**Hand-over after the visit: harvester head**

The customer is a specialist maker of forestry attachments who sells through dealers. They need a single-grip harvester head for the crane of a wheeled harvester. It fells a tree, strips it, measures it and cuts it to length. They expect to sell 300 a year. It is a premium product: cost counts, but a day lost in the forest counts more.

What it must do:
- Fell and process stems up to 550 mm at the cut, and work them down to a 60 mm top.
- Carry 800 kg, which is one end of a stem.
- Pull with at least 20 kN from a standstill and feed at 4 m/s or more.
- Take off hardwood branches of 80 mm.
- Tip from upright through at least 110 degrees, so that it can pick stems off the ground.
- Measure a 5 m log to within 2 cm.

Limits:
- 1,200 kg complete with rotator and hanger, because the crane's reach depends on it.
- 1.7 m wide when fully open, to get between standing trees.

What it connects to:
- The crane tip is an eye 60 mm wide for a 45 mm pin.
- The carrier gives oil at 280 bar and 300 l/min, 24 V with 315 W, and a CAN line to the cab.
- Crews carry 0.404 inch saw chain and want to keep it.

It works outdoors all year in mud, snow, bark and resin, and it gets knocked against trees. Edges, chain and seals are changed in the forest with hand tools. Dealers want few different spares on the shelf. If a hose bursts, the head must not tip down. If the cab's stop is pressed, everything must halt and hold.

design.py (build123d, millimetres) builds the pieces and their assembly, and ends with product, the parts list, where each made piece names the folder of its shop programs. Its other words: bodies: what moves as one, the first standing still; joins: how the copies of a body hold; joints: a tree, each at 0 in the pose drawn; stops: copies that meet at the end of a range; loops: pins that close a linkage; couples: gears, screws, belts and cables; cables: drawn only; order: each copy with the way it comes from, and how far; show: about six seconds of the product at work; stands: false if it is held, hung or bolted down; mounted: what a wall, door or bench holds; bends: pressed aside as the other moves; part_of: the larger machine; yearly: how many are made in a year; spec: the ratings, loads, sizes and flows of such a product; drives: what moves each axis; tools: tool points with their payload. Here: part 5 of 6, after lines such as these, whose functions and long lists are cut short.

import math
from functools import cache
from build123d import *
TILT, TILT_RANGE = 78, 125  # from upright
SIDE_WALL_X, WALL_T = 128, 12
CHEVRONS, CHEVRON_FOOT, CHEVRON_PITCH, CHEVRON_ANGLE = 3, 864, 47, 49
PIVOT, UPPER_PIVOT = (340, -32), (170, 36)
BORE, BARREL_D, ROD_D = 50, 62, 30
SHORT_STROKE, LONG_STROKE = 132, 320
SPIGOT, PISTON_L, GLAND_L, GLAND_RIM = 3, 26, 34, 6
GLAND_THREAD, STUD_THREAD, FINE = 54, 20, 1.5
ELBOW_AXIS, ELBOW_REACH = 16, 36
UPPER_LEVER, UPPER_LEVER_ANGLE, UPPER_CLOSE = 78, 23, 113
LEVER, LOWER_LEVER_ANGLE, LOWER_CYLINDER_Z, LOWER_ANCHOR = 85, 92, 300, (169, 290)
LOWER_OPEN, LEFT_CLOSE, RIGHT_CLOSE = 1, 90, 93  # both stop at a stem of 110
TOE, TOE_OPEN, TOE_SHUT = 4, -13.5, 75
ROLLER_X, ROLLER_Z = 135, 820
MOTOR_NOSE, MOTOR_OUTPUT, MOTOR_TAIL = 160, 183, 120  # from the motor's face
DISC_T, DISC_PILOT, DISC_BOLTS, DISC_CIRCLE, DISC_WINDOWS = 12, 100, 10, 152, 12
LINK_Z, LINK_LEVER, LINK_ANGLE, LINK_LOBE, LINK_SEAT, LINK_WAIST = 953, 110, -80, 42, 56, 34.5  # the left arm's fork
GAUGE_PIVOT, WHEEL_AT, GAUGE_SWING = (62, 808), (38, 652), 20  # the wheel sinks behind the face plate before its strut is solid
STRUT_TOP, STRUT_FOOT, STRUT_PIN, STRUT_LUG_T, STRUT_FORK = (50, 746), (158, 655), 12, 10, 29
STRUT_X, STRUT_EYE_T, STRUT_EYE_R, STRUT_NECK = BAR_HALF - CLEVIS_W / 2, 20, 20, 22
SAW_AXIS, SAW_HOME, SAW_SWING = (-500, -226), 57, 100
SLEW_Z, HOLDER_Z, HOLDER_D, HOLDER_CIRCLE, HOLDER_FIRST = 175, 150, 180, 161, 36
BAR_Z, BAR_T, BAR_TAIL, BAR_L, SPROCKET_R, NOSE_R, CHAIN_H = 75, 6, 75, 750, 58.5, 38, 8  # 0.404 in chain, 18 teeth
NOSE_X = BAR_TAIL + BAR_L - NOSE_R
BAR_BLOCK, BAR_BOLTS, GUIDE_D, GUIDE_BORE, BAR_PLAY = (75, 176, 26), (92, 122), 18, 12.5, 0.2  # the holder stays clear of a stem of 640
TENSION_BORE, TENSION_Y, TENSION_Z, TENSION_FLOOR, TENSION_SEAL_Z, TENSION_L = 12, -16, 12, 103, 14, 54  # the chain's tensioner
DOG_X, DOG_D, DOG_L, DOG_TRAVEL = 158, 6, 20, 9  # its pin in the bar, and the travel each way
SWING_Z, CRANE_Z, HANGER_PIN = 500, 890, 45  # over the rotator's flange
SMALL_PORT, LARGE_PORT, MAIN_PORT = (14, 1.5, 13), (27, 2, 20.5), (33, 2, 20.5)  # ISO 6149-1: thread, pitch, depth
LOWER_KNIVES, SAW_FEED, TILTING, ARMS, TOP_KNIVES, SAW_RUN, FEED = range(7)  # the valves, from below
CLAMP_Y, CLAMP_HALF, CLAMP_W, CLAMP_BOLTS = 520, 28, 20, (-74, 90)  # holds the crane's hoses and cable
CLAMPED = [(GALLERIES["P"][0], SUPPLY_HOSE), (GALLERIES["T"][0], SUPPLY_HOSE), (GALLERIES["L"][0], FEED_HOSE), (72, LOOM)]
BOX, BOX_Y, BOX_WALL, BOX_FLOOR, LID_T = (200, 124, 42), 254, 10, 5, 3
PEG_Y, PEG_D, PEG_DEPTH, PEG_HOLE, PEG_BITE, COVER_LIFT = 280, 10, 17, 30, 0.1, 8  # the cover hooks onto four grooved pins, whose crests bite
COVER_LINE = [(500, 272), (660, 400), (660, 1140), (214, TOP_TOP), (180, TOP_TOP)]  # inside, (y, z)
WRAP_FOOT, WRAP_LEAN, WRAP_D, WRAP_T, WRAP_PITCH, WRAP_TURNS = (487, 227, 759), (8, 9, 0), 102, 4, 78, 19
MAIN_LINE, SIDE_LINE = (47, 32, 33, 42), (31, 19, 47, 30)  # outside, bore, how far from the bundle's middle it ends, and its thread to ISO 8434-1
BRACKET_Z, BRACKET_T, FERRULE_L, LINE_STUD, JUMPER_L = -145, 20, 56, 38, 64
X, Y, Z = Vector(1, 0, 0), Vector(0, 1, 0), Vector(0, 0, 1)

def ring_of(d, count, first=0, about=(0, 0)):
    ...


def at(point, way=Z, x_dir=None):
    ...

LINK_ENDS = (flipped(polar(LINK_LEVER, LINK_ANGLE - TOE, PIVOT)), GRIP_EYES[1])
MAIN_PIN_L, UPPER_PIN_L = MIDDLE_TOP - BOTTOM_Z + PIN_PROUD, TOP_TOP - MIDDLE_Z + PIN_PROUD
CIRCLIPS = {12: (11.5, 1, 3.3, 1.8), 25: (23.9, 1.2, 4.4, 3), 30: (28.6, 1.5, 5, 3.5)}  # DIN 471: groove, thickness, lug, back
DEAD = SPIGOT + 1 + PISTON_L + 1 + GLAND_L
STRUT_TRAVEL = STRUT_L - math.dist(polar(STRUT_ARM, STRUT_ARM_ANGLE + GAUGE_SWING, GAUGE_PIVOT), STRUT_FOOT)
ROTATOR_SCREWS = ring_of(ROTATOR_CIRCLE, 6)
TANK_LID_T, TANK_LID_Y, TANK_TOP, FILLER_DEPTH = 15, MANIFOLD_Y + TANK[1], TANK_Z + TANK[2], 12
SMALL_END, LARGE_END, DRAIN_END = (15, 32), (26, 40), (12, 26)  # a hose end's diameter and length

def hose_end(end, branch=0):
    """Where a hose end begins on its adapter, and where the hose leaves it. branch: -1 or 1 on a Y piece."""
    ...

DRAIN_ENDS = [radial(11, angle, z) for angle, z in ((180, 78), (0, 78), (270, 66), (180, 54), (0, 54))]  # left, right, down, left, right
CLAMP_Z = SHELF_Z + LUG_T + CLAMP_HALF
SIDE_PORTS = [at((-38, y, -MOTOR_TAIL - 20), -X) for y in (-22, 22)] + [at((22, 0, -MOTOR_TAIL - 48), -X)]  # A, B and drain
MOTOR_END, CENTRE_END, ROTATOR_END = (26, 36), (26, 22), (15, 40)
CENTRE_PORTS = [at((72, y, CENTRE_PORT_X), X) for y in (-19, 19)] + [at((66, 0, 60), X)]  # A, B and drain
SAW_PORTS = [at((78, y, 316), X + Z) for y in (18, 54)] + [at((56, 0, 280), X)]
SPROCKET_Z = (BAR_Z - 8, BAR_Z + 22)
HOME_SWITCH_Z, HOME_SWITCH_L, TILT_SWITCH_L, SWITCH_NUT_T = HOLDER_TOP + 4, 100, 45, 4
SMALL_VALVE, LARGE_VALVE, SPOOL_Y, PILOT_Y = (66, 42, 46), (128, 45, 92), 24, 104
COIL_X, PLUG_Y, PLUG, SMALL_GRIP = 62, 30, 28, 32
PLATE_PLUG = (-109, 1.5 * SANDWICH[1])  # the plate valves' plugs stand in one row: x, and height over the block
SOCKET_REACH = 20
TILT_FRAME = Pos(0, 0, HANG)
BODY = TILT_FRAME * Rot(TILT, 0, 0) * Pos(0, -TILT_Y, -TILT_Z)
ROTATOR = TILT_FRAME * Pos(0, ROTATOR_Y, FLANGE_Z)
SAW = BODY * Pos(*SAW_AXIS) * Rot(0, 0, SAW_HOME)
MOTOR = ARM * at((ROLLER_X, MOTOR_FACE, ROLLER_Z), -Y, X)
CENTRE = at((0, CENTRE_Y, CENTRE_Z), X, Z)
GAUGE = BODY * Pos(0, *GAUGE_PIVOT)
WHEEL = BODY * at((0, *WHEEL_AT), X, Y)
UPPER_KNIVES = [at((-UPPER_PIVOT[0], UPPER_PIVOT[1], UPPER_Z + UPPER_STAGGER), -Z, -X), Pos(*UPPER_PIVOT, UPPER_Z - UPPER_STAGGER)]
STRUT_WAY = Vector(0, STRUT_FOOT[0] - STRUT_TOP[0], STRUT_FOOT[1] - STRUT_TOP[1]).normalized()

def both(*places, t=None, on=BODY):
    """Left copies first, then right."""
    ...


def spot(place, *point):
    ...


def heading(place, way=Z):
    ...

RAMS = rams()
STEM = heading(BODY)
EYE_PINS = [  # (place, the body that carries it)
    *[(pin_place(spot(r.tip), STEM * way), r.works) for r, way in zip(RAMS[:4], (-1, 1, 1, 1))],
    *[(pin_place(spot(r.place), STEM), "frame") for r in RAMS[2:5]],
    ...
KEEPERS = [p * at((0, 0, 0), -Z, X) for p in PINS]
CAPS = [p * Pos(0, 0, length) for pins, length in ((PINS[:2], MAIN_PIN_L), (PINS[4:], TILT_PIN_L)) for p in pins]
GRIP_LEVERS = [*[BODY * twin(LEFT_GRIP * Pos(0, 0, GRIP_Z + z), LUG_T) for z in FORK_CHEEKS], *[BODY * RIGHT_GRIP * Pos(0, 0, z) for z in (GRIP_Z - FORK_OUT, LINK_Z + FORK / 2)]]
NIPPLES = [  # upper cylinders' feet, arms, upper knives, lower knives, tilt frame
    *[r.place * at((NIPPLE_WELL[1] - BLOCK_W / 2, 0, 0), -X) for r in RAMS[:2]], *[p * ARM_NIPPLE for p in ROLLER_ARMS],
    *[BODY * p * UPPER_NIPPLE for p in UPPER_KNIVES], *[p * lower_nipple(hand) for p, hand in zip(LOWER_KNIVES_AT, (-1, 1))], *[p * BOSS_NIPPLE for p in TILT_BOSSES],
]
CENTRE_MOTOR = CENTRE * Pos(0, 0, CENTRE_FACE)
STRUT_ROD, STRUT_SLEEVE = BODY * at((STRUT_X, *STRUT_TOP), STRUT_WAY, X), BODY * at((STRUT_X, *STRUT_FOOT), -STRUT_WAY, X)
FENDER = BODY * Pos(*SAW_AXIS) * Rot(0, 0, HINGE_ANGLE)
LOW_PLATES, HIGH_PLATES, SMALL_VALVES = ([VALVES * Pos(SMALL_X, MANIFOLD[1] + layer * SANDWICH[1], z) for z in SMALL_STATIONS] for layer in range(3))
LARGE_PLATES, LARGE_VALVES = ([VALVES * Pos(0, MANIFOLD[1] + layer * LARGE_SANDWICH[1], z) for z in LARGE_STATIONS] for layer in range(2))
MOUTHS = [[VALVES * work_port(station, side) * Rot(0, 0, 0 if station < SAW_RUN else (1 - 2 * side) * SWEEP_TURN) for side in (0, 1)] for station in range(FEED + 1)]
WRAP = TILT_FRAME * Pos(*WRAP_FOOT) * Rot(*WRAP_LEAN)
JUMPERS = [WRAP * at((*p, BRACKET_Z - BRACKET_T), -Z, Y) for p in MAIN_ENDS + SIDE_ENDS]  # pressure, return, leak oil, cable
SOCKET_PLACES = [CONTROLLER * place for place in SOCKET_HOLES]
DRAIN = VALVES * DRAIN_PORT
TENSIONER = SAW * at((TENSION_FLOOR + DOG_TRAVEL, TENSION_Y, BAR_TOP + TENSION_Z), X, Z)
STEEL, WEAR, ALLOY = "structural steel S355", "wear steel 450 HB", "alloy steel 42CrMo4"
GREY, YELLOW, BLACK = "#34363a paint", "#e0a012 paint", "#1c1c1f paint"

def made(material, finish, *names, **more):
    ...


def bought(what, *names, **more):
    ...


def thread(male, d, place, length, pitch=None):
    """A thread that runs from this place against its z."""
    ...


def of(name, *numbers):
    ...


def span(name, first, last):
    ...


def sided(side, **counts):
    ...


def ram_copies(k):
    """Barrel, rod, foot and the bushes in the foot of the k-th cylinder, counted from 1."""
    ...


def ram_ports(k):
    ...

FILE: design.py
def steel_unit(grams, finish=BLACK, **more):
    return {"finish": finish, "material": "steel", "grams": grams, **more}


FEED_MOTOR = "radial piston wheel motor 620 cc, 400 bar, on taper roller bearings"
CENTRE_DRIVE = "orbital hydraulic motor 400 cc, 280 bar, splined shaft 8 x 36 x 42"
SAW_DRIVE = "bent-axis piston saw motor 32 cc, 8000 rpm, with 250 bar brake valve in its ported block"
ROTATOR_UNIT = "hydraulic rotator motor 2.9 kNm, 100 kN, flanged shaft, with braked hanger link"
BAR_UNIT = "harvester guide bar 750 mm, 0.404 in, 2.0 mm groove, with nose wheel"
SLEW_UNIT = "four-point ball bearing 100 x 140 x 20, sealed"

PIECES = {
    **made(STEEL, GREY, "Bottom plate", "Lug plate", "Middle plate", "Top plate", "Left roller wall", "Right roller wall",
           "Side wall", "Bulkhead", "Top brace", "Back wall", "Partition", "Hose shelf",
           "Left pad", "Right pad", "Chevron", "Small chevron", "Gauge wall", "Gauge stop", "Strut wall", "Strut anchor", "Knife anchor", "Tilt cheek", "Tilt beam", "Tilt spacer", "Saw wall", "Saw drum", "Saw end", "Saw cheek",
           "Lid lug", "Saw anchor", "Pin shim", "Tank", "Tank floor", "Tank lid", "Filler neck",
           "Grip lever", "Middle lever", "Gauge arm", "Strut sleeve", "Strut eye", "Hose bracket", "Pivot block", "Wheel hub", "Holder plate",
           "Chain catcher", "Bar block", "Tilt front", "Tilt back", "Tilt leg", "Tilt boss", "Tilt arch", "Tilt roof", "Tilt anchor", "Rotator flange",
           "Cover back", "Cover side", "Cover handle", "Base block", "End cap", "Eye", "Foot eye", "Long eye", "Centre drum", "Centre hub", "Centre disc", "Centre band", "Crank stud"),
    **made("cast steel", GREY, "Left arm", "Right arm", "Fender"),
    **made(STEEL, YELLOW, "Knife lever", folder="lever"),
    **made(STEEL, YELLOW, "Guard flange", "Low lever", "Ring lever"),
    **made(STEEL, BLACK, "Roller disc"),
    **made(WEAR, GREY, "Face plate", "Rear knife", "Skid", "Skid rim", "Roller guard", "Inner ring", "Outer ring", "Wear plate", "Link"),
    **made(WEAR, "steel", "Measuring wheel"),
    **made(ALLOY, BLACK, "Upper knife", "Top knife", "Roller tyre"),
    **made(ALLOY, YELLOW, "Left lower knife", "Right lower knife"),
    **made("hardened shaft steel", "steel", "Main pin", "Tilt pin", "Gauge pin"),
    **made(ALLOY, "steel", "Upper pin"),
    **made(ALLOY, "blackened steel", "Eye pin", "Anchor pin", "Link pin", "Strut pin", "Wheel shaft", "Tension plunger", "Bar guide"),
    **made(STEEL, "zinc steel", "Pin cap", "Pin keeper", "Pin spacer", "Bearing spacer", "Saw hub", "Holder ring", "Holder lid", "Bar clamp"),
    **made("phosphor bronze", "bronze", "Pivot bush", "Guide bush"),
    **made(STEEL, GREY, "Short barrel", threads=[thread(False, GLAND_THREAD, at((0, 0, SHORT_STROKE + DEAD)), 10, FINE)]),
    **made(STEEL, GREY, "Long barrel", threads=[thread(False, GLAND_THREAD, at((0, 0, LONG_STROKE + DEAD)), 10, FINE)]),
    **made("steel C45", "chrome", "Short rod", "Long rod", threads=[thread(True, STUD_THREAD, at((0, 0, PISTON_L - 3)), PISTON_L - 4, FINE)]),
    **made(STEEL, "steel", "Stop ring", "Stop collar", "Stop tube"),
    **made("ductile iron", "cast iron", "Piston", threads=[thread(False, STUD_THREAD, at((0, 0, PISTON_L)), PISTON_L, FINE)]),
    **made(STEEL, "blackened steel", "Gland", threads=[thread(True, GLAND_THREAD, at((0, 0, -3)), 8.5, FINE)]),
    **made("ductile iron", "blackened steel", "Valve block"),
    **made("steel C45", "chrome", "Strut rod"),
    **made("aluminium 6061-T6", "aluminium", "Controller box", "Hose clamp"),
    **made("aluminium 5052-H32", "aluminium", "Box lid"),
    **made("rubber NBR", "black rubber", "Box gasket"),
    **made("FR4", "green", "Controller board"),

    **bought("ISO4017 M20x40", "Cap bolt", finish=GREY),
    **bought("ISO4017 M20x45", "Knife bolt", finish=GREY),
    **bought("ISO4017 M16x30", "Guard bolt", "Roller bolt", finish="blackened steel"),
    **bought("ISO4017 M16x60", "Rotator bolt"),
    **bought("ISO4017 M10x20", "Cover screw"),
    **bought("ISO4017 M10x70", "Hose clamp bolt"),
    **bought("ISO4017 M12x20", "Keeper bolt"),
    **bought("ISO4017 M12x35", "Bar screw"),
    **bought("ISO4017 M12x30", "Rear knife bolt"),
    **bought("ISO4017 M10x25", "Sprocket screw"),
    **bought("ISO2338 6x20", "Tension dog"),
    **bought("ISO4017 M24x60", "Lock bolt"),
    **bought("grooved pin ISO 8740 10 x 24, steel", "Cover peg", **steel_unit(15, "steel")),
    **bought("buffer 50 x 50, polyurethane 90 Shore A, on stud M10", "Tilt buffer", material="TPU", finish="black rubber", grams=150, threads=[thread(True, 10, Location(), WALL_T)]),
    **bought("ISO7089 M20", "Knife washer"),
    **bought("shaft end washer 10.5 x 32 x 5", "Sprocket washer", **steel_unit(28, "zinc steel")),
    **bought("ISO10642 M8x55", "Holder screw"),
    **{name: {"bought": f"ISO4762 M{size}"} for name, size in {
        "Motor screw": "16x35", "Reader screw": "5x25", "Centre screw": "12x35", "Wear screw": "6x12", "Block screw": "12x75", "Wheel screw": "8x30",
        "Encoder screw": "5x16", "Saw hub screw": "10x40", "Saw motor screw": "12x70",
        "Valve block screw": "12x100", "Small valve screw": "5x120", "Large valve screw": "10x120", "Middle valve screw": "6x120", "Pump screw": "6x12", "Board screw": "3x8",
        "Lid screw": "4x12", "Box screw": "6x16", "Cover top screw": "8x16"}.items()},
    **{name: {"bought": f"shaft circlip DIN 471 {d} x {CIRCLIPS[d][1]}, groove {CIRCLIPS[d][0]}", "material": "spring steel", "finish": "blackened steel", "grams": grams, "flexible": True}
       for name, d, grams in (("Eye circlip", 30, 3.2), ("Strut circlip", 12, 0.5), ("Wheel circlip", 25, 1.9))},
    **bought("shaft snap ring SW 100, clip of spring wire 2.5 x 3.4", "Slew circlip", material="spring steel", finish="blackened steel", grams=20, flexible=True),
    **bought("wrapped composite bush 30 x 34 x 30", "Eye bush", **steel_unit(45, "bronze")),
    **bought("shim ring 30 x 42 x 1.5, steel, DIN 988", "Link shim", **steel_unit(8, "steel")),
    **bought("pack of shim rings 45 x 55 x 3, steel, DIN 988", "Cap shim", **steel_unit(18, "steel")),
    **bought("wrapped composite bush 45 x 50 x 28", "Block bush", **steel_unit(80, "bronze")),
    **bought("wrapped composite bush 20 x 23 x 25", "Gauge bush", **steel_unit(19, "bronze")),
    **bought("ORING 45x3", "Gland ring"),
    **bought("split back-up ring 45 x 50 x 1.4, ISO 3601-4", "Back-up ring", material="acetal (POM)", finish="white plastic", grams=0.7, flexible=True),
    **bought("piston seal 16 x 11.1 x 2.2, NBR, 400 bar", "Strut seal", material="rubber NBR", finish="black rubber", grams=0.3),
    **bought("piston seal 12 x 7.1 x 2.2, NBR, 400 bar", "Tension seal", material="rubber NBR", finish="black rubber", grams=0.2),
    **bought("double-acting piston seal 50 x 39 x 4.2, NBR, 400 bar", "Piston seal", material="rubber NBR", finish="black rubber", grams=3.6),
    **bought("hydraulic rod seal 30 x 40 x 7, polyurethane u-cup, 400 bar", "Rod seal", material="TPU", finish="blue plastic", grams=3.7),
    **bought("rod wiper 30 x 38 x 4, polyurethane, to press in", "Wiper", material="TPU", finish="blue plastic", grams=2),
    **bought("straight grease nipple M10x1", "Grease nipple", **steel_unit(6.1, "zinc steel", threads=[thread(True, 10, Location(), 5.5, 1)])),
    **bought("weld-on port elbow DN6, 400 bar, with hose end", "Port elbow", **steel_unit(80, GREY)),
    **bought("weld-on port elbow DN6 with hose-burst valve, shuts at 40 l/min, 400 bar, with hose end", "Burst valve", **steel_unit(90, GREY)),
    **{name: {"bought": f"{what} M{d}x{pitch} ISO 6149, with its seal", **steel_unit(grams, "zinc steel", threads=[thread(True, d, Location(), depth - 2, pitch)])}
       for name, what, (d, pitch, depth), grams in (
           ("Small adapter", "hose end DN6 on adapter", SMALL_PORT, 55), ("Small twin adapter", "two hose ends DN6 on swivel Y adapter", SMALL_PORT, 150),
           ("Large adapter", "90 degree hose end DN16 on adapter", LARGE_PORT, 400), ("Large twin adapter", "two 90 degree hose ends DN16 on swivel Y adapter", MAIN_PORT, 1150),
           ("Supply elbow", "hose end DN25 on swivel elbow", MAIN_PORT, 750), ("Drain elbow", "hose end DN16 on swivel elbow", LARGE_PORT, 440),
           ("Drain cross", "manifold union with five hose ends DN6, on stud", LARGE_PORT, 400))},
    **bought("hose end DN3 on adapter M10x1", "Oil fitting", **steel_unit(14, "brass", threads=[thread(True, 10, Location(), 7, 1)])),
    **bought("hose end DN3, 400 bar, on check valve M10x1", "Tension fitting", **steel_unit(14, "zinc steel", threads=[thread(True, 10, Location(), 7, 1)])),
    **bought("rubber edge guard, angle 14 x 12 x 4, cut to length", "Edge guard", material="rubber EPDM", finish="black rubber", grams=45),
    **bought("spiral hose guard 94 x 102, springs onto bundles of 94 to 110", "Spiral guard", material="HDPE", finish="#2c2d30 plastic", grams=1600),
    **bought("cable tie 370 x 7.6, UV resistant", "Bundle tie", material="PA6", finish="black plastic", grams=5, flexible=True),
    **{name: {"bought": f"{what}, with bulkhead end M{d}x2", "material": "rubber NBR", "finish": "black rubber", "grams": grams, "threads": [thread(True, d, Pos(x, 0, BRACKET_Z), LINE_STUD, 2)]}
       for name, what, (*_, x, d), grams in (("Crane hose", "hydraulic hose DN32 4SH, 325 bar", MAIN_LINE, 5000), ("Leak hose", "hydraulic hose DN19", SIDE_LINE, 1700),
                                             ("Cable conduit", "protective hose DN19 for the cable", SIDE_LINE, 1400))},
    **{name: {"bought": f"{what} with nut M{d}x2", **steel_unit(grams, "zinc steel", threads=[thread(False, d, at((0, 0, 0), -Z), LINE_STUD - BRACKET_T + 4, 2)])}
       for name, what, d, grams in (("Supply union", "hose end DN25", MAIN_LINE[3], 480), ("Leak union", "hose end DN16", SIDE_LINE[3], 260), ("Conduit gland", "cable gland", SIDE_LINE[3], 220))},
    **{name: {"bought": f"collar plug M{d}x{pitch} ISO 6149-4, with its seal", **steel_unit(grams, "zinc steel", threads=[thread(True, d, Location(), depth - 4.5, pitch)])}
       for name, (d, pitch, depth), grams in (("Gallery plug", MAIN_PORT, 150), ("Drain plug", LARGE_PORT, 95))},
    **bought("filler plug M27x2 with breather", "Filler plug", **steel_unit(120, "zinc steel", threads=[thread(True, 27, Location(), FILLER_DEPTH, 2)])),
    **bought(FEED_MOTOR, "Side motor", **steel_unit(32000)),
    **bought(FEED_MOTOR, "Side motor shaft", **steel_unit(10000, threads=[thread(False, 16, at((*p, MOTOR_OUTPUT)), 22) for p in ring_of(DISC_CIRCLE, DISC_BOLTS)])),
    **bought(CENTRE_DRIVE, "Centre motor", **steel_unit(18000)),
    **bought(CENTRE_DRIVE, "Centre motor shaft", **steel_unit(3000, "steel")),
    **bought(SAW_DRIVE, "Saw motor", **steel_unit(14000)),

    **bought(SAW_DRIVE, "Saw motor shaft", **steel_unit(1000, "steel", threads=[thread(False, 10, at((0, 0, SPROCKET_Z[0] + 1), -Z), 24)])),
    **bought(ROTATOR_UNIT, "Rotator", **steel_unit(40000, GREY)),
    **bought(ROTATOR_UNIT, "Rotator shaft", **steel_unit(17000, GREY)),
    **bought(ROTATOR_UNIT, "Hanger", **steel_unit(26000, GREY)),
    **bought(ROTATOR_UNIT, "Swing pin", **steel_unit(12000, "steel")),
    **bought(ROTATOR_UNIT, "Crane pin", **steel_unit(2200, "steel")),
    **bought(BAR_UNIT, "Saw bar", **steel_unit(3200, "blackened steel")),
    **bought(BAR_UNIT, "Nose wheel", **steel_unit(60, "steel")),
    **bought("harvester saw chain 0.404 in, 2.0 mm, 92 drive links", "Saw chain", **steel_unit(750, "blackened steel")),
    **bought("rim sprocket 0.404 in, 18 teeth, bore 25 with keyway", "Sprocket", **steel_unit(1200, "steel")),
    **bought("ball bearing 6005-2RS, 25 x 47 x 12, sealed and greased", "Wheel bearing outer", "Wheel bearing inner", **steel_unit(40, "steel")),
    **bought(SLEW_UNIT, "Slew bearing inner", "Slew bearing outer", **steel_unit(430, "steel")),
    **bought("MAGNET 6x3", "Magnet"),
    **bought("magnetic length encoder 24 V, A/B outputs, IP69K", "Encoder", material="aluminium", finish="aluminium", grams=220),
    **bought("magnetic scale ring 80 x 94 x 10", "Sensor ring", **steel_unit(150, "blackened steel")),
    **bought("magnetic angle reader 24 V, 0.5 to 4.5 V output, IP69K", "Reader", material="PA6", finish="black plastic", grams=30),
    **bought("inductive proximity switch M18x1, long, 24 V PNP", "Home switch", **steel_unit(110, "brass", threads=[thread(True, 18, at((0, 0, HOME_SWITCH_L)), HOME_SWITCH_L - 1, 1)])),
    **bought("inductive proximity switch M18x1, 24 V PNP", "Tilt switch", **steel_unit(60, "brass", threads=[thread(True, 18, at((0, 0, TILT_SWITCH_L)), TILT_SWITCH_L - 1, 1)])),
    **bought("thin lock nut M18x1, 24 across flats", "Switch nut", material="brass", finish="nickel", grams=8, threads=[thread(False, 18, at((0, 0, SWITCH_NUT_T)), SWITCH_NUT_T, 1)]),
    **bought("proportional solenoid valve 4/3 NG6 ISO 4401-03, 315 bar, 32 l/min, 24 V 30 W", "Small valve", **steel_unit(1950)),
    **bought("sandwich proportional reducing and relieving valve NG6, 30 to 250 bar, 24 V 18 W", "Reducing valve", **steel_unit(1700)),
    **bought("sandwich port relief valve NG6, A and B to T, with suction checks, set by screw to 300 bar", "Shock valve", **steel_unit(1300)),
    **bought("sandwich solenoid seat valve NG6, A and B to T, shut without current, 350 bar, 60 l/min, 24 V 18 W", "Float valve", **steel_unit(1700)),
    **bought("sandwich pressure-compensated flow regulator NG16, in P, 350 bar, set to 210 l/min", "Flow limiter", **steel_unit(6000)),
    **bought("sandwich double counterbalance valve NG16 with suction checks, 300 l/min, 320 bar", "Brake valve", **steel_unit(6500)),
    **bought("sandwich double counterbalance valve NG6, 350 bar", "Holding valve", **steel_unit(1400)),
    **bought("piloted proportional valve 4/3 NG16 ISO 4401-07, 300 l/min, motor spool, 24 V 30 W", "Large valve", **steel_unit(9300)),
    **bought("solenoid chain oil pump 24 V 30 W, with sealed flange", "Oil pump", **steel_unit(600)),
    **{name: {"bought": f"round socket with plug, {poles}, M16x1.5, IP67", "material": "brass", "finish": "nickel", "grams": 30, "threads": [thread(True, 16, Location(), BOX_WALL, 1.5)]}
       for name, poles in (("Socket", "size M16, 12 poles of 3 A"), ("Supply socket", "size M12, L-coded, 4 poles of 16 A"))},
}

SIDES = ("left", "right")
ROLLER_WALLS = [f"{side.title()} roller wall-1" for side in SIDES]
KNIFE_LEVERS = [("Knife lever-1", "Low lever-1"), ("Ring lever-1", "Low lever-2")]
PIN_COPIES = [*span("Eye pin", 1, 4), *span("Anchor pin", 1, 3), *span("Eye pin", 5, 10)]
CRANE_LINES, JUMPER_ENDS = [*of("Crane hose", 1, 2), "Leak hose-1", "Cable conduit-1"], [*of("Supply union", 1, 2), "Leak union-1", "Conduit gland-1"]
STOPS = {3: ["Stop collar-1"], 4: ["Stop ring-1"], 5: ["Stop collar-2"], 7: ["Stop tube-1"], 8: ["Stop tube-2"]}  # by cylinder
BODIES = {
    "crane": ["Crane pin-1"],
    "hanger": ["Hanger-1"],
    "rotator": ["Rotator-1", "Swing pin-1"],
    "tilt frame": ["Tilt front-1", "Tilt back-1", "Tilt arch-1", "Rotator flange-1", "Rotator shaft-1", *of("Tilt leg", 1, 2), *of("Tilt boss", 1, 2), *of("Tilt roof", 1, 2),
                   *span("Tilt anchor", 1, 4), *span("Rotator bolt", 1, 6), *of("Lock bolt", 1, 2), *of("Pivot bush", 13, 14), *of("Grease nipple", 9, 10),
                   "Hose bracket-1", *JUMPER_ENDS, *CRANE_LINES, "Spiral guard-1", *of("Bundle tie", 1, 2)],  # the bundle also bends on its way to the crane
    "frame": [f"{name}-{n + 1}" for name, count in {
        "Bottom plate": 1, "Lug plate": 1, "Middle plate": 1, "Top plate": 1, "Face plate": 1, "Left roller wall": 1, "Right roller wall": 1,
        "Side wall": 2, "Bulkhead": 1, "Back wall": 1, "Partition": 1,
        "Chevron": 3, "Small chevron": 1, "Left pad": 1, "Right pad": 1, "Gauge wall": 1, "Gauge stop": 1, "Strut wall": 1, "Strut anchor": 2, "Knife anchor": 4, "Tilt cheek": 4, "Tilt beam": 2, "Tilt spacer": 2,
        "Rear knife": 1, "Rear knife bolt": 5, "Saw wall": 1, "Saw drum": 1, "Skid rim": 1, "Saw end": 1, "Skid": 1, "Saw cheek": 1, "Lid lug": 1, "Fender": 1, "Saw anchor": 2,
        "Tank": 1, "Tank floor": 1, "Tank lid": 1, "Filler neck": 1, "Main pin": 2, "Upper pin": 2, "Tilt pin": 2, "Cap shim": 2, "Pin cap": 4, "Cap bolt": 4, "Pin keeper": 6, "Keeper bolt": 12, "Pin spacer": 2, "Pin shim": 2, "Top knife": 1,
        "Knife washer": 4, "Knife bolt": 4, "Reader": 1, "Reader screw": 2, "Centre motor": 2, "Centre screw": 8, "Gauge pin": 1, "Pivot block": 2, "Block screw": 2,
        "Saw hub": 1, "Saw hub screw": 8, "Slew bearing inner": 1, "Slew circlip": 1, "Saw motor": 1, "Saw motor screw": 4, "Home switch": 1, "Tilt switch": 1, "Switch nut": 2,
        "Valve block": 1, "Valve block screw": 4, "Reducing valve": 4, "Holding valve": 1, "Small valve": 5, "Small valve screw": 20, "Large valve": 2, "Large valve screw": 8, "Small adapter": 2,
        "Small twin adapter": 8, "Large adapter": 2, "Large twin adapter": 2, "Drain cross": 1, "Supply elbow": 2, "Gallery plug": 2, "Filler plug": 1, "Oil pump": 1, "Pump screw": 2, "Controller box": 1, "Controller board": 1, "Board screw": 6,
        "Shock valve": 4, "Float valve": 1, "Flow limiter": 1, "Brake valve": 1, "Middle valve screw": 4, "Drain elbow": 1, "Drain plug": 1, "Hose shelf": 1, "Hose clamp": 2, "Hose clamp bolt": 2,
        "Top brace": 2, "Tilt buffer": 2, "Cover handle": 2, "Cover peg": 4,
        "Box gasket": 1, "Box lid": 1, "Lid screw": 6, "Box screw": 4, "Socket": 7, "Supply socket": 1, "Cover back": 1, "Edge guard": 1, "Cover side": 2, "Cover screw": 4, "Cover top screw": 4}.items() for n in range(count)]
    + ["Strut pin-2", "Strut circlip-2"],
    "link": ["Link-1", *of("Eye bush", 15, 16), *span("Link shim", 1, 4)],
    "centre roller": ["Centre drum-1", "Centre hub-1", "Centre band-1", *of("Centre disc", 1, 2), *span("Inner ring", 1, 6), *span("Outer ring", 1, 4), *of("Centre motor shaft", 1, 2)],
    "measuring arm": ["Gauge arm-1", "Wear plate-1", "Wheel hub-1", "Bearing spacer-1", "Encoder-1", "Strut pin-1", "Strut circlip-1",
                      *span("Wear screw", 1, 6), *of("Gauge bush", 1, 2), *of("Wheel bearing outer", 1, 2), *span("Encoder screw", 1, 4)],
    "measuring wheel": ["Wheel shaft-1", "Wheel circlip-1", "Magnet-1", "Measuring wheel-1", *of("Wheel bearing inner", 1, 2), *span("Wheel screw", 1, 4)],
    "strut sleeve": ["Strut sleeve-1", "Port elbow-15"],
    "strut rod": ["Strut rod-1", "Strut eye-1", "Strut seal-1"],
    "bar holder": ["Slew bearing outer-1", "Holder ring-1", "Holder lid-1", "Holder plate-1", "Crank stud-1", "Eye circlip-15", "Chain catcher-1", "Bar block-1",
                   "Tension fitting-1", "Oil fitting-1", "Saw chain-1", "Bar clamp-1", *span("Holder screw", 1, 5), *of("Bar guide", 1, 2), *of("Bar screw", 1, 2)],
    "tensioner": ["Tension plunger-1", "Tension seal-1", "Tension dog-1"],
    "saw bar": ["Saw bar-1"],
    "sprocket": ["Saw motor shaft-1", "Sprocket-1", "Sprocket washer-1", "Sprocket screw-1"],
    "nose wheel": ["Nose wheel-1"],
}
for s, side in enumerate(SIDES):
    BODIES[f"{side} upper knife"] = [*sided(s, Upper_knife=1, Pivot_bush=2), f"Grease nipple-{s + 5}"]
    BODIES[f"{side} lower knife"] = [f"{side.title()} lower knife-1", *KNIFE_LEVERS[s], *sided(s + 2, Pivot_bush=2), f"Grease nipple-{s + 7}"]
    BODIES[f"{side} arm"] = [f"{side.title()} arm-1", f"Roller guard-{s + 1}", f"Grease nipple-{s + 3}", *sided(s + 4, Pivot_bush=2),
                             *sided(s, Grip_lever=2, Guard_flange=1, Guard_bolt=4, Side_motor=1, Motor_screw=10)]
    BODIES[f"{side} roller"] = sided(s, Side_motor_shaft=1, Roller_tyre=1, Roller_disc=1, Roller_bolt=DISC_BOLTS)
BODIES["right arm"] += ["Middle lever-1", "Link pin-1", "Eye circlip-14", "Sensor ring-1"]
for k, ram in enumerate(RAMS, 1):
    tube, bar, foot, bushes = ram_copies(k)
    BODIES[f"{ram.name} barrel"] = [tube, *foot, *bushes, *sided(k - 1, Gland=1, Gland_ring=1, Rod_seal=1, Guide_bush=1, Wiper=1), f"Back-up ring-{k}", *ram_ports(k), *([f"Grease nipple-{k}"] if k <= 2 else [])]
    BODIES[f"{ram.name} rod"] = [bar, *sided(k - 1, Piston=1, Piston_seal=1, Eye=1, Eye_bush=1), *STOPS.get(k, [])]
for k, (_, body) in enumerate(EYE_PINS, 1):
    BODIES[body] += [PIN_COPIES[k - 1], f"Eye circlip-{k}"]


def hinge(name, on, point, axis, moves=None, **more):
    return {"name": name, "type": "hinge", "on": on, "moves": moves or name, "at": point, "axis": axis, **more}


OIL = "load"  # the oil in its cylinder moves the hinge, and holds it while the valve is shut
JOINTS = [
    hinge("swing across", "crane", spot(ROTATOR, 0, 0, CRANE_Z), Y, "hanger", range=[-30, 30], holds_by="load"),  # the head's weight keeps it plumb
    hinge("swing along", "hanger", spot(ROTATOR, 0, 0, SWING_Z), X, "rotator", range=[-30, 30], holds_by=["Swing pin-1", "Hanger-1"]),  # its brake only damps the swing
    hinge("rotate", "rotator", spot(ROTATOR), Z, "tilt frame", range=[-135, 135]),
    hinge("tilt", "tilt frame", spot(TILT_FRAME), X, "frame", range=[-TILT, TILT_RANGE - TILT], holds_by=["Long barrel-2", "Piston seal-7"]),
    hinge("centre roller", "frame", spot(BODY * CENTRE), X),
    hinge("measuring arm", "frame", spot(GAUGE), X, range=[0, GAUGE_SWING], holds_by="load"),
    hinge("measuring wheel", "measuring arm", spot(WHEEL), X),
    hinge("strut sleeve", "frame", spot(BODY, STRUT_X, *STRUT_FOOT), X),
    {"name": "strut rod", "type": "slide", "on": "strut sleeve", "moves": "strut rod", "at": spot(BODY, STRUT_X, *STRUT_TOP), "axis": heading(BODY, STRUT_WAY),
     "range": [0, round(STRUT_TRAVEL, 1)]},
    hinge("bar holder", "frame", spot(SAW, 0, 0, SLEW_Z), -STEM, range=[0, SAW_SWING], holds_by=OIL),
    hinge("sprocket", "frame", spot(SAW, 0, 0, BAR_Z), -STEM),  # draws the chain in along the edge that cuts
    {"name": "tensioner", "type": "slide", "on": "bar holder", "moves": "tensioner", "at": spot(TENSIONER, 0, 0, TENSION_L / 2), "axis": heading(SAW, X), "range": [-DOG_TRAVEL, 0],
     "holds_by": ["Bar block-1", "Tension seal-1"]},
    {"name": "saw bar", "type": "slide", "on": "bar holder", "moves": "saw bar", "at": spot(SAW, BAR_BOLTS[1], 0, BAR_Z), "axis": heading(SAW, X), "range": [-DOG_TRAVEL, 0]},
    hinge("nose wheel", "saw bar", spot(SAW, NOSE_X, 0, BAR_Z), -STEM),
]
for side, way, knife, motor, close in zip(SIDES, (-1, 1), UPPER_KNIVES, both(MOTOR), (LEFT_CLOSE, RIGHT_CLOSE)):
    JOINTS += [
        hinge(f"{side} upper knife", "frame", spot(BODY * knife), -STEM * way, range=[0, UPPER_CLOSE], holds_by=OIL),
        hinge(f"{side} lower knife", "frame", spot(BODY, way * PIVOT[0], PIVOT[1], LOWER_CYLINDER_Z), -STEM * way, range=[-LOWER_OPEN, close], holds_by=OIL),
        hinge(f"{side} arm", "frame", spot(BODY, way * PIVOT[0], PIVOT[1], ROLLER_Z), -STEM * way, **({"range": [TOE_OPEN - TOE, TOE_SHUT - TOE], "holds_by": ["Long barrel-1", "Piston seal-6"]} if way > 0 else {})),
        hinge(f"{side} roller", f"{side} arm", spot(motor), heading(motor) * way),
    ]
JOINTS.append(hinge("link", "left arm", spot(BODY, *LINK_ENDS[0], LINK_Z), STEM))
LOOPS = [
    {"between": ["link", "right arm"], "at": spot(BODY, *LINK_ENDS[1], LINK_Z), "axis": STEM},
    {"between": ["strut rod", "measuring arm"], "at": spot(BODY, STRUT_X, *STRUT_TOP), "axis": X},
    {"between": ["saw bar", "tensioner"], "at": spot(SAW, DOG_X, TENSION_Y, BAR_Z), "axis": STEM},
]
ROD_TRAVEL = [(0, 130), (0, 130), (-1, 118.5), (-1, 122.2), (-118.5, 0), (-58.3, 255.3), (-102, 182), (-102, 182)]  # what these hinges' ranges take
for ram, travel in zip(RAMS, ROD_TRAVEL):
    pin = heading(ram.place, Y)
    JOINTS += [hinge(f"{ram.name} barrel", ram.on, spot(ram.place), pin),
               {"name": f"{ram.name} rod", "type": "slide", "on": f"{ram.name} barrel", "moves": f"{ram.name} rod", "at": spot(ram.gland), "axis": heading(ram.place), "range": travel}]
    LOOPS.append({"between": [f"{ram.name} rod", ram.works], "at": spot(ram.tip), "axis": pin})


def welded(first, *others):
    """MAG fillet welds."""
    return [[first, other, "weld"] for other in others]


def pressed(first, *others):
    return [[first, other, "press"] for other in others]


# Every screw, piston and gland is also set in thread locker, which no join below names
JOINS = [
    *welded("Bottom plate-1", "Face plate-1", "Back wall-1", "Saw wall-1", "Saw drum-1", "Saw end-1", "Saw cheek-1", *ROLLER_WALLS, "Fender-1"),
    *welded("Lug plate-1", "Face plate-1", "Back wall-1", "Strut wall-1", *ROLLER_WALLS, *of("Side wall", 1, 2), *span("Tilt cheek", 1, 4)),
    *welded("Middle plate-1", "Face plate-1", "Back wall-1", "Bulkhead-1", *of("Side wall", 1, 2)),
    *welded("Top plate-1", "Face plate-1", "Bulkhead-1", *of("Pin shim", 1, 2)),
    *welded("Face plate-1", "Small chevron-1", *span("Chevron", 1, CHEVRONS)),
    *welded("Back wall-1", "Tank-1", "Tank floor-1"), *welded("Tank-1", "Tank floor-1"), *welded("Tank lid-1", "Tank-1", "Tank floor-1", "Filler neck-1"),
    *welded("Hose shelf-1", "Back wall-1", "Tank lid-1"), *pressed("Lug plate-1", *of("Cover peg", 1, 2)), *pressed("Middle plate-1", *of("Cover peg", 3, 4)),
    *welded("Gauge wall-1", "Gauge stop-1"), *welded("Strut wall-1", *of("Strut anchor", 1, 2)),
    *welded("Saw wall-1", "Skid-1", "Saw end-1", "Fender-1", *of("Saw anchor", 1, 2)), *welded("Skid-1", "Skid rim-1", "Saw end-1"), *welded("Saw drum-1", "Lid lug-1"),
    *welded("Centre drum-1", "Centre band-1", *of("Centre disc", 1, 2), *span("Inner ring", 1, 6), *span("Outer ring", 1, 4)), *welded("Centre hub-1", *of("Centre disc", 1, 2)),
    *welded("Gauge arm-1", "Wheel hub-1"), *pressed("Gauge arm-1", *of("Gauge bush", 1, 2)), *welded("Strut rod-1", "Strut eye-1"), *welded("Strut sleeve-1", "Port elbow-15"),
    *pressed("Wheel shaft-1", *of("Wheel bearing inner", 1, 2)), ["Wheel shaft-1", "Magnet-1", "glue"],
    *welded("Holder plate-1", "Crank stud-1", "Chain catcher-1", "Bar block-1"), *pressed("Saw hub-1", "Slew bearing inner-1"), *pressed("Tension plunger-1", "Tension dog-1"),
    *welded("Cover back-1", *of("Cover side", 1, 2), *of("Cover handle", 1, 2)), ["Cover back-1", "Edge guard-1", "glue"], *pressed("Link-1", *of("Eye bush", 15, 16)), ["Right arm-1", "Middle lever-1", "weld"], ["Right arm-1", "Sensor ring-1", "glue"],
    *welded("Tilt arch-1", *span("Tilt anchor", 1, 4), *of("Tilt leg", 1, 2)), *welded("Tilt leg-2", "Hose bracket-1"),
    *[[tie, line, "tie"] for tie in of("Bundle tie", 1, 2) for line in CRANE_LINES],
    *[join for skin in ("Tilt front-1", "Tilt back-1") for join in welded(skin, "Tilt arch-1", "Rotator flange-1", *of("Tilt leg", 1, 2), *of("Tilt roof", 1, 2))],
    *[join for n in (1, 2) for join in welded(f"Tilt roof-{n}", "Rotator flange-1", f"Tilt leg-{n}")],
]
for s, side in enumerate(SIDES):
    n, lower = s + 1, f"{side.title()} lower knife-1"
    JOINS += [
        *welded(ROLLER_WALLS[s], "Face plate-1", "Back wall-1", "Partition-1", *sided(s, Knife_anchor=2)),
        *welded(f"Side wall-{n}", "Face plate-1", "Back wall-1", "Gauge wall-1", "Strut wall-1"), *welded(f"{side.title()} pad-1", "Lug plate-1", "Face plate-1"),
        *pressed(f"Upper knife-{n}", *sided(s, Pivot_bush=2)), *pressed(lower, *sided(s + 2, Pivot_bush=2)), *welded(lower, *KNIFE_LEVERS[s]),
        *welded(f"{side.title()} arm-1", *sided(s, Grip_lever=2)), *pressed(f"{side.title()} arm-1", *sided(s + 4, Pivot_bush=2)),
        *welded(f"Guard flange-{n}", f"Roller guard-{n}"), *welded(f"Roller tyre-{n}", f"Roller disc-{n}"),
        *welded(f"Tilt beam-{n}", f"Side wall-{n}", *sided(s, Tilt_cheek=2)), *welded(f"Tilt spacer-{n}", *sided(s, Tilt_cheek=2)),
        *welded(f"Top brace-{n}", "Middle plate-1", "Bulkhead-1", "Top plate-1"), *welded(f"Tilt leg-{n}", f"Tilt boss-{n}"), *pressed(f"Tilt boss-{n}", f"Pivot bush-{n + 12}"),
    ]
for k in range(1, len(RAMS) + 1):
    tube, bar, foot, bushes = ram_copies(k)
    JOINS += [*welded(tube, foot[0], *ram_ports(k)), *welded(*foot), *pressed(foot[-1], *bushes), *welded(bar, f"Eye-{k}"), *pressed(f"Eye-{k}", f"Eye bush-{k}"),
              *pressed(f"Gland-{k}", f"Guide bush-{k}", f"Wiper-{k}"), *[[bar, stop, "glue"] for stop in STOPS.get(k, [])]]

BACK = heading(BODY, Y)
SAW_X, SAW_Y = heading(SAW, X), heading(SAW, Y)


def put(way, travel, *copies):
    return {"put": list(copies), "from": way, "travel": travel}


def guide(copy, *moves):
    return {"put": [copy], "path": list(moves)}


def group(name, first, *steps):
    return {"group": name, "steps": [{"put": [first]}, *steps]}


def laid_in(how, *copies):
    return {"put": list(copies), "in_place": how}


def greased(n):
    return put(heading(NIPPLES[n - 1]), 20, f"Grease nipple-{n}")


def ram_steps(k):
    """Builds the k-th cylinder aside."""
    ram, (tube, bar, foot, bushes) = RAMS[k - 1], ram_copies(k)
    ahead, pin, long = heading(ram.place), heading(ram.place, Y), ram.stroke + 130
    return [
        group(f"{ram.name} gland", f"Gland-{k}", put(-ahead, 30, f"Back-up ring-{k}"), put(-ahead, 30, f"Gland ring-{k}"),
              put(-ahead, 30, f"Rod seal-{k}"), put(-ahead, 20, f"Guide bush-{k}"), put(ahead, 10, f"Wiper-{k}")),
        group(f"{ram.name} piston", f"Piston-{k}", put(ahead, 30, f"Piston seal-{k}")),
        group(f"{ram.name} plunger", bar, put(ahead, 30, f"Eye-{k}"), put(pin, 50, f"Eye bush-{k}"), put(-ahead, long, f"@{ram.name} gland"),
              *[put(-ahead, 130, stop) for stop in STOPS.get(k, [])], put(-ahead, 40, f"@{ram.name} piston")),
        group(f"{ram.name} cylinder", tube, put(heading(ram.barrel, X), 30, *ram_ports(k)), *[put(-ahead, 30, copy) for copy in foot],
              *[put(pin * way, 50, bush) for bush, way in zip(bushes, (-1, 1))], *([greased(k)] if k <= 2 else []),
              put(ahead, long, f"@{ram.name} plunger")),
    ]


def pinned(k):
    way = heading(EYE_PINS[k - 1][0])
    sideways = {7: (way * 175, -X * 300), 8: (way * 78, (BACK - X) * 300)}
    pin = guide(PIN_COPIES[k - 1], *sideways[k]) if k in sideways else put(way, 78, PIN_COPIES[k - 1])
    return [pin, put(-way, 10, f"Eye circlip-{k}")]


def capped(*numbers):
    return [put(heading(CAPS[n - 1]), travel, f"{name}-{n}") for n in numbers for name, travel in (("Pin cap", 10), ("Cap bolt", 45))]


def kept(*numbers, past=(), beside=()):
    """past: the keepers' further way; beside: the bolts', where something stands before their heads."""
    return [step for n in numbers for step in (
        guide(f"Pin keeper-{n}", heading(KEEPERS[n - 1], X) * 20, *past), {"put": sided(n - 1, Keeper_bolt=2), "path": [heading(KEEPERS[n - 1]) * 22, *beside]})]


def side_steps(s):
    """Builds one side's knives, arm, roller and guard aside."""
    side, n = SIDES[s], s + 1
    motor, hub = both(MOTOR)[s], heading(BODY * UPPER_KNIVES[s])
    front, outward = heading(motor), heading(motor, X)
    return [
        group(f"{side} upper knife", f"Upper knife-{n}", put(-hub, 50, f"Pivot bush-{2 * n - 1}"), put(hub, 50, f"Pivot bush-{2 * n}"), greased(n + 4)),
        group(f"{side} lower knife", f"{side.title()} lower knife-1", *[put(-STEM, 90, cheek) for cheek in KNIFE_LEVERS[s]], put(-STEM, 50, f"Pivot bush-{2 * n + 3}"), put(STEM, 50, f"Pivot bush-{2 * n + 4}"),
              greased(n + 6)),
        group(f"{side} arm", f"{side.title()} arm-1", put(heading(GRIP_LEVERS[2 * s], X), 60, *sided(s, Grip_lever=2), *["Middle lever-1"][:s]),
              put(-STEM, 50, f"Pivot bush-{2 * n + 7}", *["Sensor ring-1"][:s]), put(STEM, 50, f"Pivot bush-{2 * n + 8}"),
              greased(n + 2), put(front, 220, *sided(s, Side_motor=1, Side_motor_shaft=1)), put(front, 40, *sided(s, Motor_screw=10))),
        group(f"{side} roller", f"Roller tyre-{n}", put(-front, 100, f"Roller disc-{n}")),
        group(f"{side} guard", f"Roller guard-{n}", put(-outward, 120, f"Guard flange-{n}")),
    ]


FRAME_STEPS = [
    {"put": ["Bottom plate-1"]}, put(STEM, 40, *ROLLER_WALLS), put(-X, 80, *of("Knife anchor", 1, 2)), put(X, 80, *of("Knife anchor", 3, 4)), put(STEM, 80, "Partition-1"),
    put(STEM, 40, "Lug plate-1"), put(STEM, 40, "Strut wall-1"), put(-BACK, 40, *of("Strut anchor", 1, 2)), put(STEM, 120, *of("Side wall", 1, 2)), put(STEM, 260, "Gauge wall-1"),
    put(-BACK, 110, "Gauge stop-1"), put(-BACK, 60, "Left pad-1", "Right pad-1"), put(STEM, 40, "Middle plate-1"), put(-BACK, 120, "Face plate-1"), put(BACK, 40, "Back wall-1"),
    put(STEM, 330, "Bulkhead-1"), put(BACK, 200, *of("Top brace", 1, 2)), put(STEM, 40, "Top plate-1"), put(-X, 200, "Pin shim-1"), put(X, 200, "Pin shim-2"), put(-BACK, 100, "Small chevron-1", *span("Chevron", 1, CHEVRONS)),
    put(BACK, 260, *span("Tilt cheek", 1, 4)), put(-X, 230, "Tilt beam-1"), put(X, 230, "Tilt beam-2"),
    put(BACK, 120, *of("Tilt spacer", 1, 2)), put(-STEM, 40, "Saw wall-1"), put(-SAW_Y, 260, *of("Saw anchor", 1, 2)), put(-STEM, 240, "Saw end-1"),
    put(-STEM, 40, "Skid-1"), put(-SAW_Y, 300, "Skid rim-1"), put(-BACK, 300, "Saw cheek-1"), put(STEM, 140, "Saw drum-1"), put(STEM, 40, "Lid lug-1"),
    put(heading(FENDER, X), 90, "Fender-1"),
    put(BACK, 130, "Tank floor-1"), put(BACK, 130, "Tank-1"), put(BACK, 130, "Tank lid-1"), put(BACK, 30, "Filler neck-1"), put(BACK, 130, "Hose shelf-1"),
]
CENTRE_STEPS = [
    group("centre roller", "Centre hub-1", put(-X, 40, "Centre disc-1"), put(X, 170, "Centre drum-1"), put(X, 70, "Centre disc-2"), put(X, 120, "Centre band-1"),
          *[put(X * way, 100, ring) for s, way in enumerate((-1, 1)) for ring in sided(s, Inner_ring=3, Outer_ring=2)]),
    put(-BACK, 360, "@centre roller"),
    *[step for s, way in enumerate((-1, 1)) for step in (put(X * way, 300, *sided(s, Centre_motor=1, Centre_motor_shaft=1)), put(X * way, 40, *sided(s, Centre_screw=4)))],
]
GAUGE_STEPS = [
    group("strut plunger", "Strut rod-1", put(-heading(STRUT_ROD), 20, "Strut eye-1"), put(heading(STRUT_ROD), 20, "Strut seal-1")),
    group("strut", "Strut sleeve-1", put(X, 20, "Port elbow-15"), put(heading(STRUT_SLEEVE), 60, "@strut plunger")),
    group("wheel spindle", "Wheel shaft-1", put(-X, 10, "Magnet-1")),
    group("measuring arm", "Gauge arm-1", put(-X, 70, "Wheel hub-1"), put(-X, 30, "Gauge bush-1"), put(X, 30, "Gauge bush-2"),
          put(-BACK, 20, "Wear plate-1"), put(-BACK, 20, *span("Wear screw", 1, 6)), put(-X, 90, "Wheel bearing outer-2", "Wheel bearing inner-2"), put(-X, 70, "Bearing spacer-1"),
          put(-X, 40, "Wheel bearing outer-1", "Wheel bearing inner-1"), put(X, 90, "@wheel spindle"), put(-X, 30, "Wheel circlip-1"), put(-X, 30, "Encoder-1"),
          put(-X, 20, *span("Encoder screw", 1, 4)), put(X, 30, "Measuring wheel-1"), put(X, 35, *span("Wheel screw", 1, 4)), put(heading(BODY, STRUT_WAY), 60, "@strut"),
          put(-X, 60, "Strut pin-1"), put(X, 10, "Strut circlip-1"), put(X, 200, "Gauge pin-1"), put(-X, 30, "Pivot block-1"), put(X, 30, "Pivot block-2")),
    put(-BACK, 300, "@measuring arm"), put(-BACK, 90, *of("Block screw", 1, 2)), guide("Strut pin-2", -X * 60, STEM * 75, BACK * 250), put(X, 10, "Strut circlip-2"),
]
SAW_STEPS = [
    group("tensioner", "Tension plunger-1", put(-SAW_X, 25, "Tension seal-1")),
    group("holder plate", "Holder plate-1", put(-STEM, 40, "Crank stud-1", "Chain catcher-1", "Bar block-1"), put(SAW_X, 70, "@tensioner"), put(-STEM, 25, "Tension dog-1")),
    group("bar holder", "Saw hub-1", put(-STEM, 50, "Holder lid-1"), put(-STEM, 40, "Slew bearing inner-1", "Slew bearing outer-1"), put(-STEM, 15, "Slew circlip-1"),
          put(-STEM, 40, "Holder ring-1"), put(-STEM, 20, "@holder plate"), put(-STEM, 60, *span("Holder screw", 1, 5)), put(-STEM, 60, "@saw cylinder"), put(-STEM, 10, "Eye circlip-15"),
          *[guide(fitting, SAW_Y * 8, -STEM * 60) for fitting in ("Oil fitting-1", "Tension fitting-1")]),
    guide("@bar holder", SAW_X * 20 - SAW_Y * 100, -SAW_Y * 300), put(STEM, 45, *span("Saw hub screw", 1, 8)), *pinned(7), put(STEM, 220, "Saw motor-1", "Saw motor shaft-1"), put(STEM, 150, *span("Saw motor screw", 1, 4)),
    guide("Sprocket-1", -STEM * 32, SAW_X * 160, -SAW_Y * 250), guide("Sprocket washer-1", -STEM * 5, -SAW_Y * 250), guide("Sprocket screw-1", -STEM * 27, -SAW_Y * 100, SAW_X * 200, -SAW_Y * 150),
]
BAR_STEPS = [
    {"put": ["Saw bar-1", "Nose wheel-1"], "path": [-STEM * 8, -SAW_Y * 250]}, {"put": of("Bar guide", 1, 2), "path": [-STEM * 8, -SAW_Y * 200]}, guide("Bar clamp-1", -STEM * 5, -SAW_Y * 200),
    {"put": of("Bar screw", 1, 2), "path": [-STEM * 37, SAW_X * 100, -SAW_Y * 200]}, laid_in("wound", "Saw chain-1"),
]
VALVE_STEPS = [
    group("controller", "Controller box-1", put(-X, 20, *span("Socket", 1, 4)), put(X, 20, *span("Socket", 5, 7), "Supply socket-1"), guide("Controller board-1", STEM * 45), put(STEM, 45, *span("Board screw", 1, 6)),
          put(STEM, 10, "Box gasket-1"), put(STEM, 10, "Box lid-1"), put(STEM, 20, *span("Lid screw", 1, 6))),
    guide("@controller", STEM * 20, BACK * 200), put(STEM, 60, *span("Box screw", 1, 4)), put(BACK, 20, "Filler plug-1"), put(BACK, 130, "Oil pump-1"), put(BACK, 60, *of("Pump screw", 1, 2)),
    group("valve block", "Valve block-1", put(STEM, 20, *of("Gallery plug", 1, 2), "Drain plug-1"), put(-BACK, 25, "Drain cross-1"),
          *[put(X * way, 25, *of("Small twin adapter", n, n + 2, n + 4), f"Large adapter-{n}", f"Large twin adapter-{n}") for n, way in ((1, -1), (2, 1))],
          put(-X, 25, *of("Small twin adapter", 7, 8)), put(X, 25, *of("Small adapter", 1, 2)), put(-STEM, 25, *of("Supply elbow", 1, 2), "Drain elbow-1")),
    put(BACK, 150, "@valve block"), put(BACK, 110, *span("Valve block screw", 1, 4)), put(BACK, 40, "Hose clamp-1"), put(STEM, 30, "Hose clamp-2"), put(STEM, 75, *of("Hose clamp bolt", 1, 2)),
    put(BACK, 30, *span("Shock valve", 1, 4), "Float valve-1", "Flow limiter-1", "Brake valve-1"), put(BACK, 30, *span("Reducing valve", 1, 4), "Holding valve-1"),
    put(BACK, 30, *span("Small valve", 1, 5), *of("Large valve", 1, 2)), put(BACK, 140, *span("Small valve screw", 1, 20), *span("Large valve screw", 1, 8), *span("Middle valve screw", 1, 4)),
    group("cover", "Cover back-1", put(-X, 20, "Cover side-1"), put(X, 20, "Cover side-2"), put(BACK, 20, "Edge guard-1", *of("Cover handle", 1, 2))),
    put(-X, 25, *of("Cover peg", 1, 3)), put(X, 25, *of("Cover peg", 2, 4)),
    guide("@cover", STEM * COVER_LIFT, BACK * 520), put(-X, 25, *of("Cover screw", 1, 3)), put(X, 25, *of("Cover screw", 2, 4)), put(STEM, 20, *span("Cover top screw", 1, 4)),
]
TILT_STEPS = [
    group("tilt frame", "Tilt arch-1", put(-Z, 30, *span("Tilt anchor", 1, 4)), put(-X, 30, "Tilt leg-1"), put(X, 30, "Tilt leg-2"), put(-X, 60, "Tilt boss-1"), put(X, 60, "Tilt boss-2"),
          put(-Y, 30, "Tilt front-1"), put(Y, 220, *of("Tilt roof", 1, 2)), put(Z, 30, "Rotator flange-1"), put(Y, 30, "Tilt back-1"), put(X, 50, "Pivot bush-13"), put(-X, 50, "Pivot bush-14"),
          put(X, 40, "Hose bracket-1"), put(-Y, 12, *of("Grease nipple", 9, 10)), put(Y, 200, "@left tilt cylinder", "@right tilt cylinder"), *pinned(10), *pinned(11)),
    put(BACK, 20, *of("Tilt buffer", 1, 2)), put(Y, 900, "@tilt frame"), put(-X, 150, "Tilt pin-1", "Lock bolt-1"), put(X, 150, "Tilt pin-2", "Lock bolt-2"),
    *kept(5, 6, beside=[BACK * 500]), *capped(3, 4), *pinned(12), *pinned(13),
    put(Z, 30, "Rotator shaft-1", "Rotator-1", "Hanger-1", "Swing pin-1", "Crane pin-1"),
    *[put(heading(WRAP), 1800, line) for line in CRANE_LINES], put(-heading(WRAP), 25, *JUMPER_ENDS),
    {**put(heading(WRAP), WRAP_PITCH * (WRAP_TURNS + 3), "Spiral guard-1"), "lead": WRAP_PITCH, "at": spot(WRAP)}, laid_in("tied", *of("Bundle tie", 1, 2)),
    *[guide(f"Rotator bolt-{n}", Z * 62, Vector(*p) * 2) for n, p in enumerate(ROTATOR_SCREWS, 1)],
]
ORDER = [
    *FRAME_STEPS, put(-STEM, 50, "Rear knife-1"), put(-STEM, 40, *span("Rear knife bolt", 1, 5)), *[step for k in range(1, len(RAMS) + 1) for step in ram_steps(k)], *side_steps(0), *side_steps(1), *CENTRE_STEPS, *GAUGE_STEPS, *SAW_STEPS,
    put(-X, 50, "Tilt switch-1"), put(X, 25, "Switch nut-2"), put(X, 150, "Reader-1"), put(STEM, 30, *of("Reader screw", 1, 2)),
    group("link", "Link-1", put(STEM, 40, *of("Eye bush", 15, 16)), put(-STEM, 5, *of("Link shim", 1, 3)), put(STEM, 5, *of("Link shim", 2, 4))),
    put(-X, 750, "@link"), put(-X, 750, "@grip cylinder"),
    put(-X, 350, "@left lower cylinder"), put(X, 350, "@right lower cylinder"), *pinned(5), *pinned(6),
    guide("@left lower knife", -X * 108, STEM * 130, -X * 300), put(X, 300, "@right lower knife"), put(STEM, 90, "Home switch-1"), put(STEM, 42, "Switch nut-1"), *pinned(3), *pinned(4),
    put(-X, 300, "@left arm"), put(X, 300, "@right arm"), put(STEM, MAIN_PIN_L + 30, *of("Main pin", 1, 2)), *kept(1, 2, past=[-STEM * 32, -BACK * 300]), put(STEM, 10, *of("Cap shim", 1, 2)), *capped(1, 2), *BAR_STEPS,
    *pinned(8), *pinned(9), put(STEM, 210, "Link pin-1"), put(-STEM, 10, "Eye circlip-14"),
    *[step for s, (side, motor) in enumerate(zip(SIDES, both(MOTOR))) for step in (
        put(heading(motor), 300, f"@{side} guard"), put(heading(motor), 35, *sided(s, Guard_bolt=4)),
        put(heading(motor), 200, f"@{side} roller"), put(heading(motor), 90, *sided(s, Roller_bolt=DISC_BOLTS)))],
    put(-X, 500, "@right upper cylinder"), put(X * 0.42 - BACK * 0.91, 300, "@right upper knife"), *pinned(2),
    group("left knife and cylinder", "@left upper knife", put(X, 120, "@left upper cylinder"), *pinned(1)), guide("@left knife and cylinder", BACK * 26, -X * 600),
    put(-X, 200, "Pin spacer-1"), put(X, 200, "Pin spacer-2"),
    put(STEM, UPPER_PIN_L + 10, *of("Upper pin", 1, 2)), *kept(3, 4), put(STEM, 30, "Top knife-1"), put(STEM, 20, *span("Knife washer", 1, 4)), put(STEM, 45, *span("Knife bolt", 1, 4)),
    *VALVE_STEPS, *TILT_STEPS,
]

BAR, BRANCH = 280, 36500  # working pressure; the force that cuts a hardwood branch of 80
SET_BAR = {"upper": 250, "lower": 250, "grip": 200, "saw": 60, "tilt": BAR}  # the most that the reducing valves are given, on the thickest stem


def ram_drive(k, ram):
    """Rated with what it pulls, peak with what it pushes. Its brake is the oil behind its shut valve"""
    pull, push = (round(SET_BAR[ram.name.split()[-1]] / 10 * math.pi / 4 * (BORE ** 2 - d ** 2), -2) for d in (ROD_D, 0))
    return {"joint": f"{ram.name} rod", "by": [ram_copies(k)[0], f"Piston-{k}"], "rated": pull, "peak": push, "speed": 300 if ram.name == "grip" else 130, "brake": True}


def feed_drive(joint, by, cc, share, speed):
    """A side motor and a centre motor share one pressure: all of it at a stall, and 40 bar less at full flow. Its brake is the counterbalance valve"""
    rated, peak = (round(0.9 * cc * share * bar / (20 * math.pi), -1) for bar in (BAR - 40, BAR))
    return {"joint": joint, "by": by, "rated": rated, "peak": peak, "speed": speed, "brake": True}


DRIVES = [
    *[ram_drive(k, ram) for k, ram in enumerate(RAMS, 1)],
    {"joint": "rotate", "by": ["Rotator-1", "Rotator shaft-1"], "rated": 2300, "peak": 2900, "speed": 150, "brake": True},  # the brake is its shut valve on the crane
    feed_drive("centre roller", ["Centre motor-2", "Centre motor shaft-2"], 2 * 400, 0.4, 2130),  # the sum of both motors
    *[feed_drive(f"{side} roller", [f"Side motor-{n}", f"Side motor shaft-{n}"], 620, 0.6, 1430) for n, side in enumerate(SIDES, 1)],
    {"joint": "sprocket", "by": ["Saw motor-1", "Saw motor shaft-1"], "rated": 66, "peak": 134, "speed": 39000, "brake": True},  # the brake valve in its ported block
]
GRIP = {"right arm": 62, "left upper knife": 78, "right upper knife": 78, "left lower knife": 70, "right lower knife": 70, "measuring arm": 10}


# ---------------------------------------------------------------- hoses and cables

LOOP = [(5, 272, 512), (-260, 1050, 730), (-110, 720, 1010), (330, 430, 390)]  # the bundle's middle, from the tilt axis


def outlet(place, length=0, body="frame"):
    """Where a hose or cable leaves a fitting."""
    return body, spot(place, 0, 0, length), heading(place)


def valve(station, side, branch=0):
    """side: 0 port A, 1 port B; branch: -1 the front end of a Y piece, 1 the rear one."""
    return outlet(MOUTHS[station][side] * hose_end(SMALL_END if station < SAW_RUN else LARGE_END, branch * (1 - 2 * side))[1])


def cylinder(name, side):
    """side: 0 behind the piston, 1 round the rod."""
    ram = next(r for r in RAMS if r.name == name)
    return outlet(ram.elbows[side] * at((0, 0, ELBOW_AXIS), X), ELBOW_REACH, f"{name} barrel")


def side_motor(side, port):
    return outlet(both(MOTOR)[side] * SIDE_PORTS[port], (DRAIN_END if port == 2 else MOTOR_END)[1], f"{SIDES[side]} arm")


def centre_motor(side, port):
    return outlet(both(CENTRE_MOTOR)[side] * CENTRE_PORTS[port], (DRAIN_END if port == 2 else CENTRE_END)[1])


def saw_motor(port):
    return outlet(SAW * SAW_PORTS[port], (DRAIN_END if port == 2 else MOTOR_END)[1])


def drain(end):
    return outlet(DRAIN * DRAIN_ENDS[end], DRAIN_END[1])


def socket(number):
    return outlet(SOCKET_PLACES[number], SOCKET_REACH)

def coil(station, side, up):
    """The upper (1), rear (0) or lower (-1) face of a coil's plug."""
    place, y = (SMALL_VALVES + LARGE_VALVES)[station], SPOOL_Y if station < SAW_RUN else PILOT_Y
    return outlet(place * at(((2 * side - 1) * COIL_X, y + PLUG_Y, 0), Z * up if up else Y), PLUG / 2)


def plate_coil(station, up):
    """The upper (1) or lower (-1) face of a plate valve's plug."""
    return outlet(LOW_PLATES[station] * at((*PLATE_PLUG, 0), Z * up), 20)


def bisectors(points):
    return [((b - a).normalized() + (c - b).normalized()).normalized() for a, b, c in zip(points, points[1:], points[2:])]


def run(d, start, stop, *ways, carried=0):
    """From one outlet to another over points of the frame; the last few may be carried along by the body at its end."""
    points = [start[1], *(spot(BODY, *p) for p in ways), stop[1]]
    headings = [start[2], *bisectors(points), -stop[2]]
    bodies = [start[0], *["frame"] * (len(ways) - carried), *[stop[0]] * (carried + 1)]
    return {"d": d, "finish": "black rubber", "through": [list(row) for row in zip(bodies, points, headings)]}


def loop(k, place):
    """The k-th line, at this place in the bundle: from over the cover, round the hanging loop and up to the bracket."""
    end = outlet(JUMPERS[k], JUMPER_L, "tilt frame")
    middle = [spot(TILT_FRAME, *p) for p in LOOP]
    side, rows = X, []
    for body, point, way in zip(("frame", *["tilt frame"] * 3), middle, bisectors([spot(BODY, 0, COVER_LINE[1][0], CLAMP_Z), *middle, spot(WRAP, 0, 0, BRACKET_Z - BRACKET_T - JUMPER_L)])):
        side = (side - way * side.dot(way)).normalized()
        rows.append([body, point + side * place[0] + way.cross(side) * place[1], way])
    return [*rows, [*end[:2], -end[2]]]


def to_crane(k, start, place, slot_x, *ways):
    """Through the k-th eye of the clamp and the cover's slot to its place in the bundle."""
    x, d = CLAMPED[k]
    straight = [["frame", spot(BODY, *p, CLAMP_Z), BACK] for p in ((x, CLAMP_Y - CLAMP_W / 2), (x, CLAMP_Y + CLAMP_W / 2), (slot_x, COVER_LINE[1][0]))]
    cable = run(d, start, ("frame", straight[0][1], -BACK), *ways)
    return {**cable, "through": cable["through"] + straight[1:] + loop(k, place)}
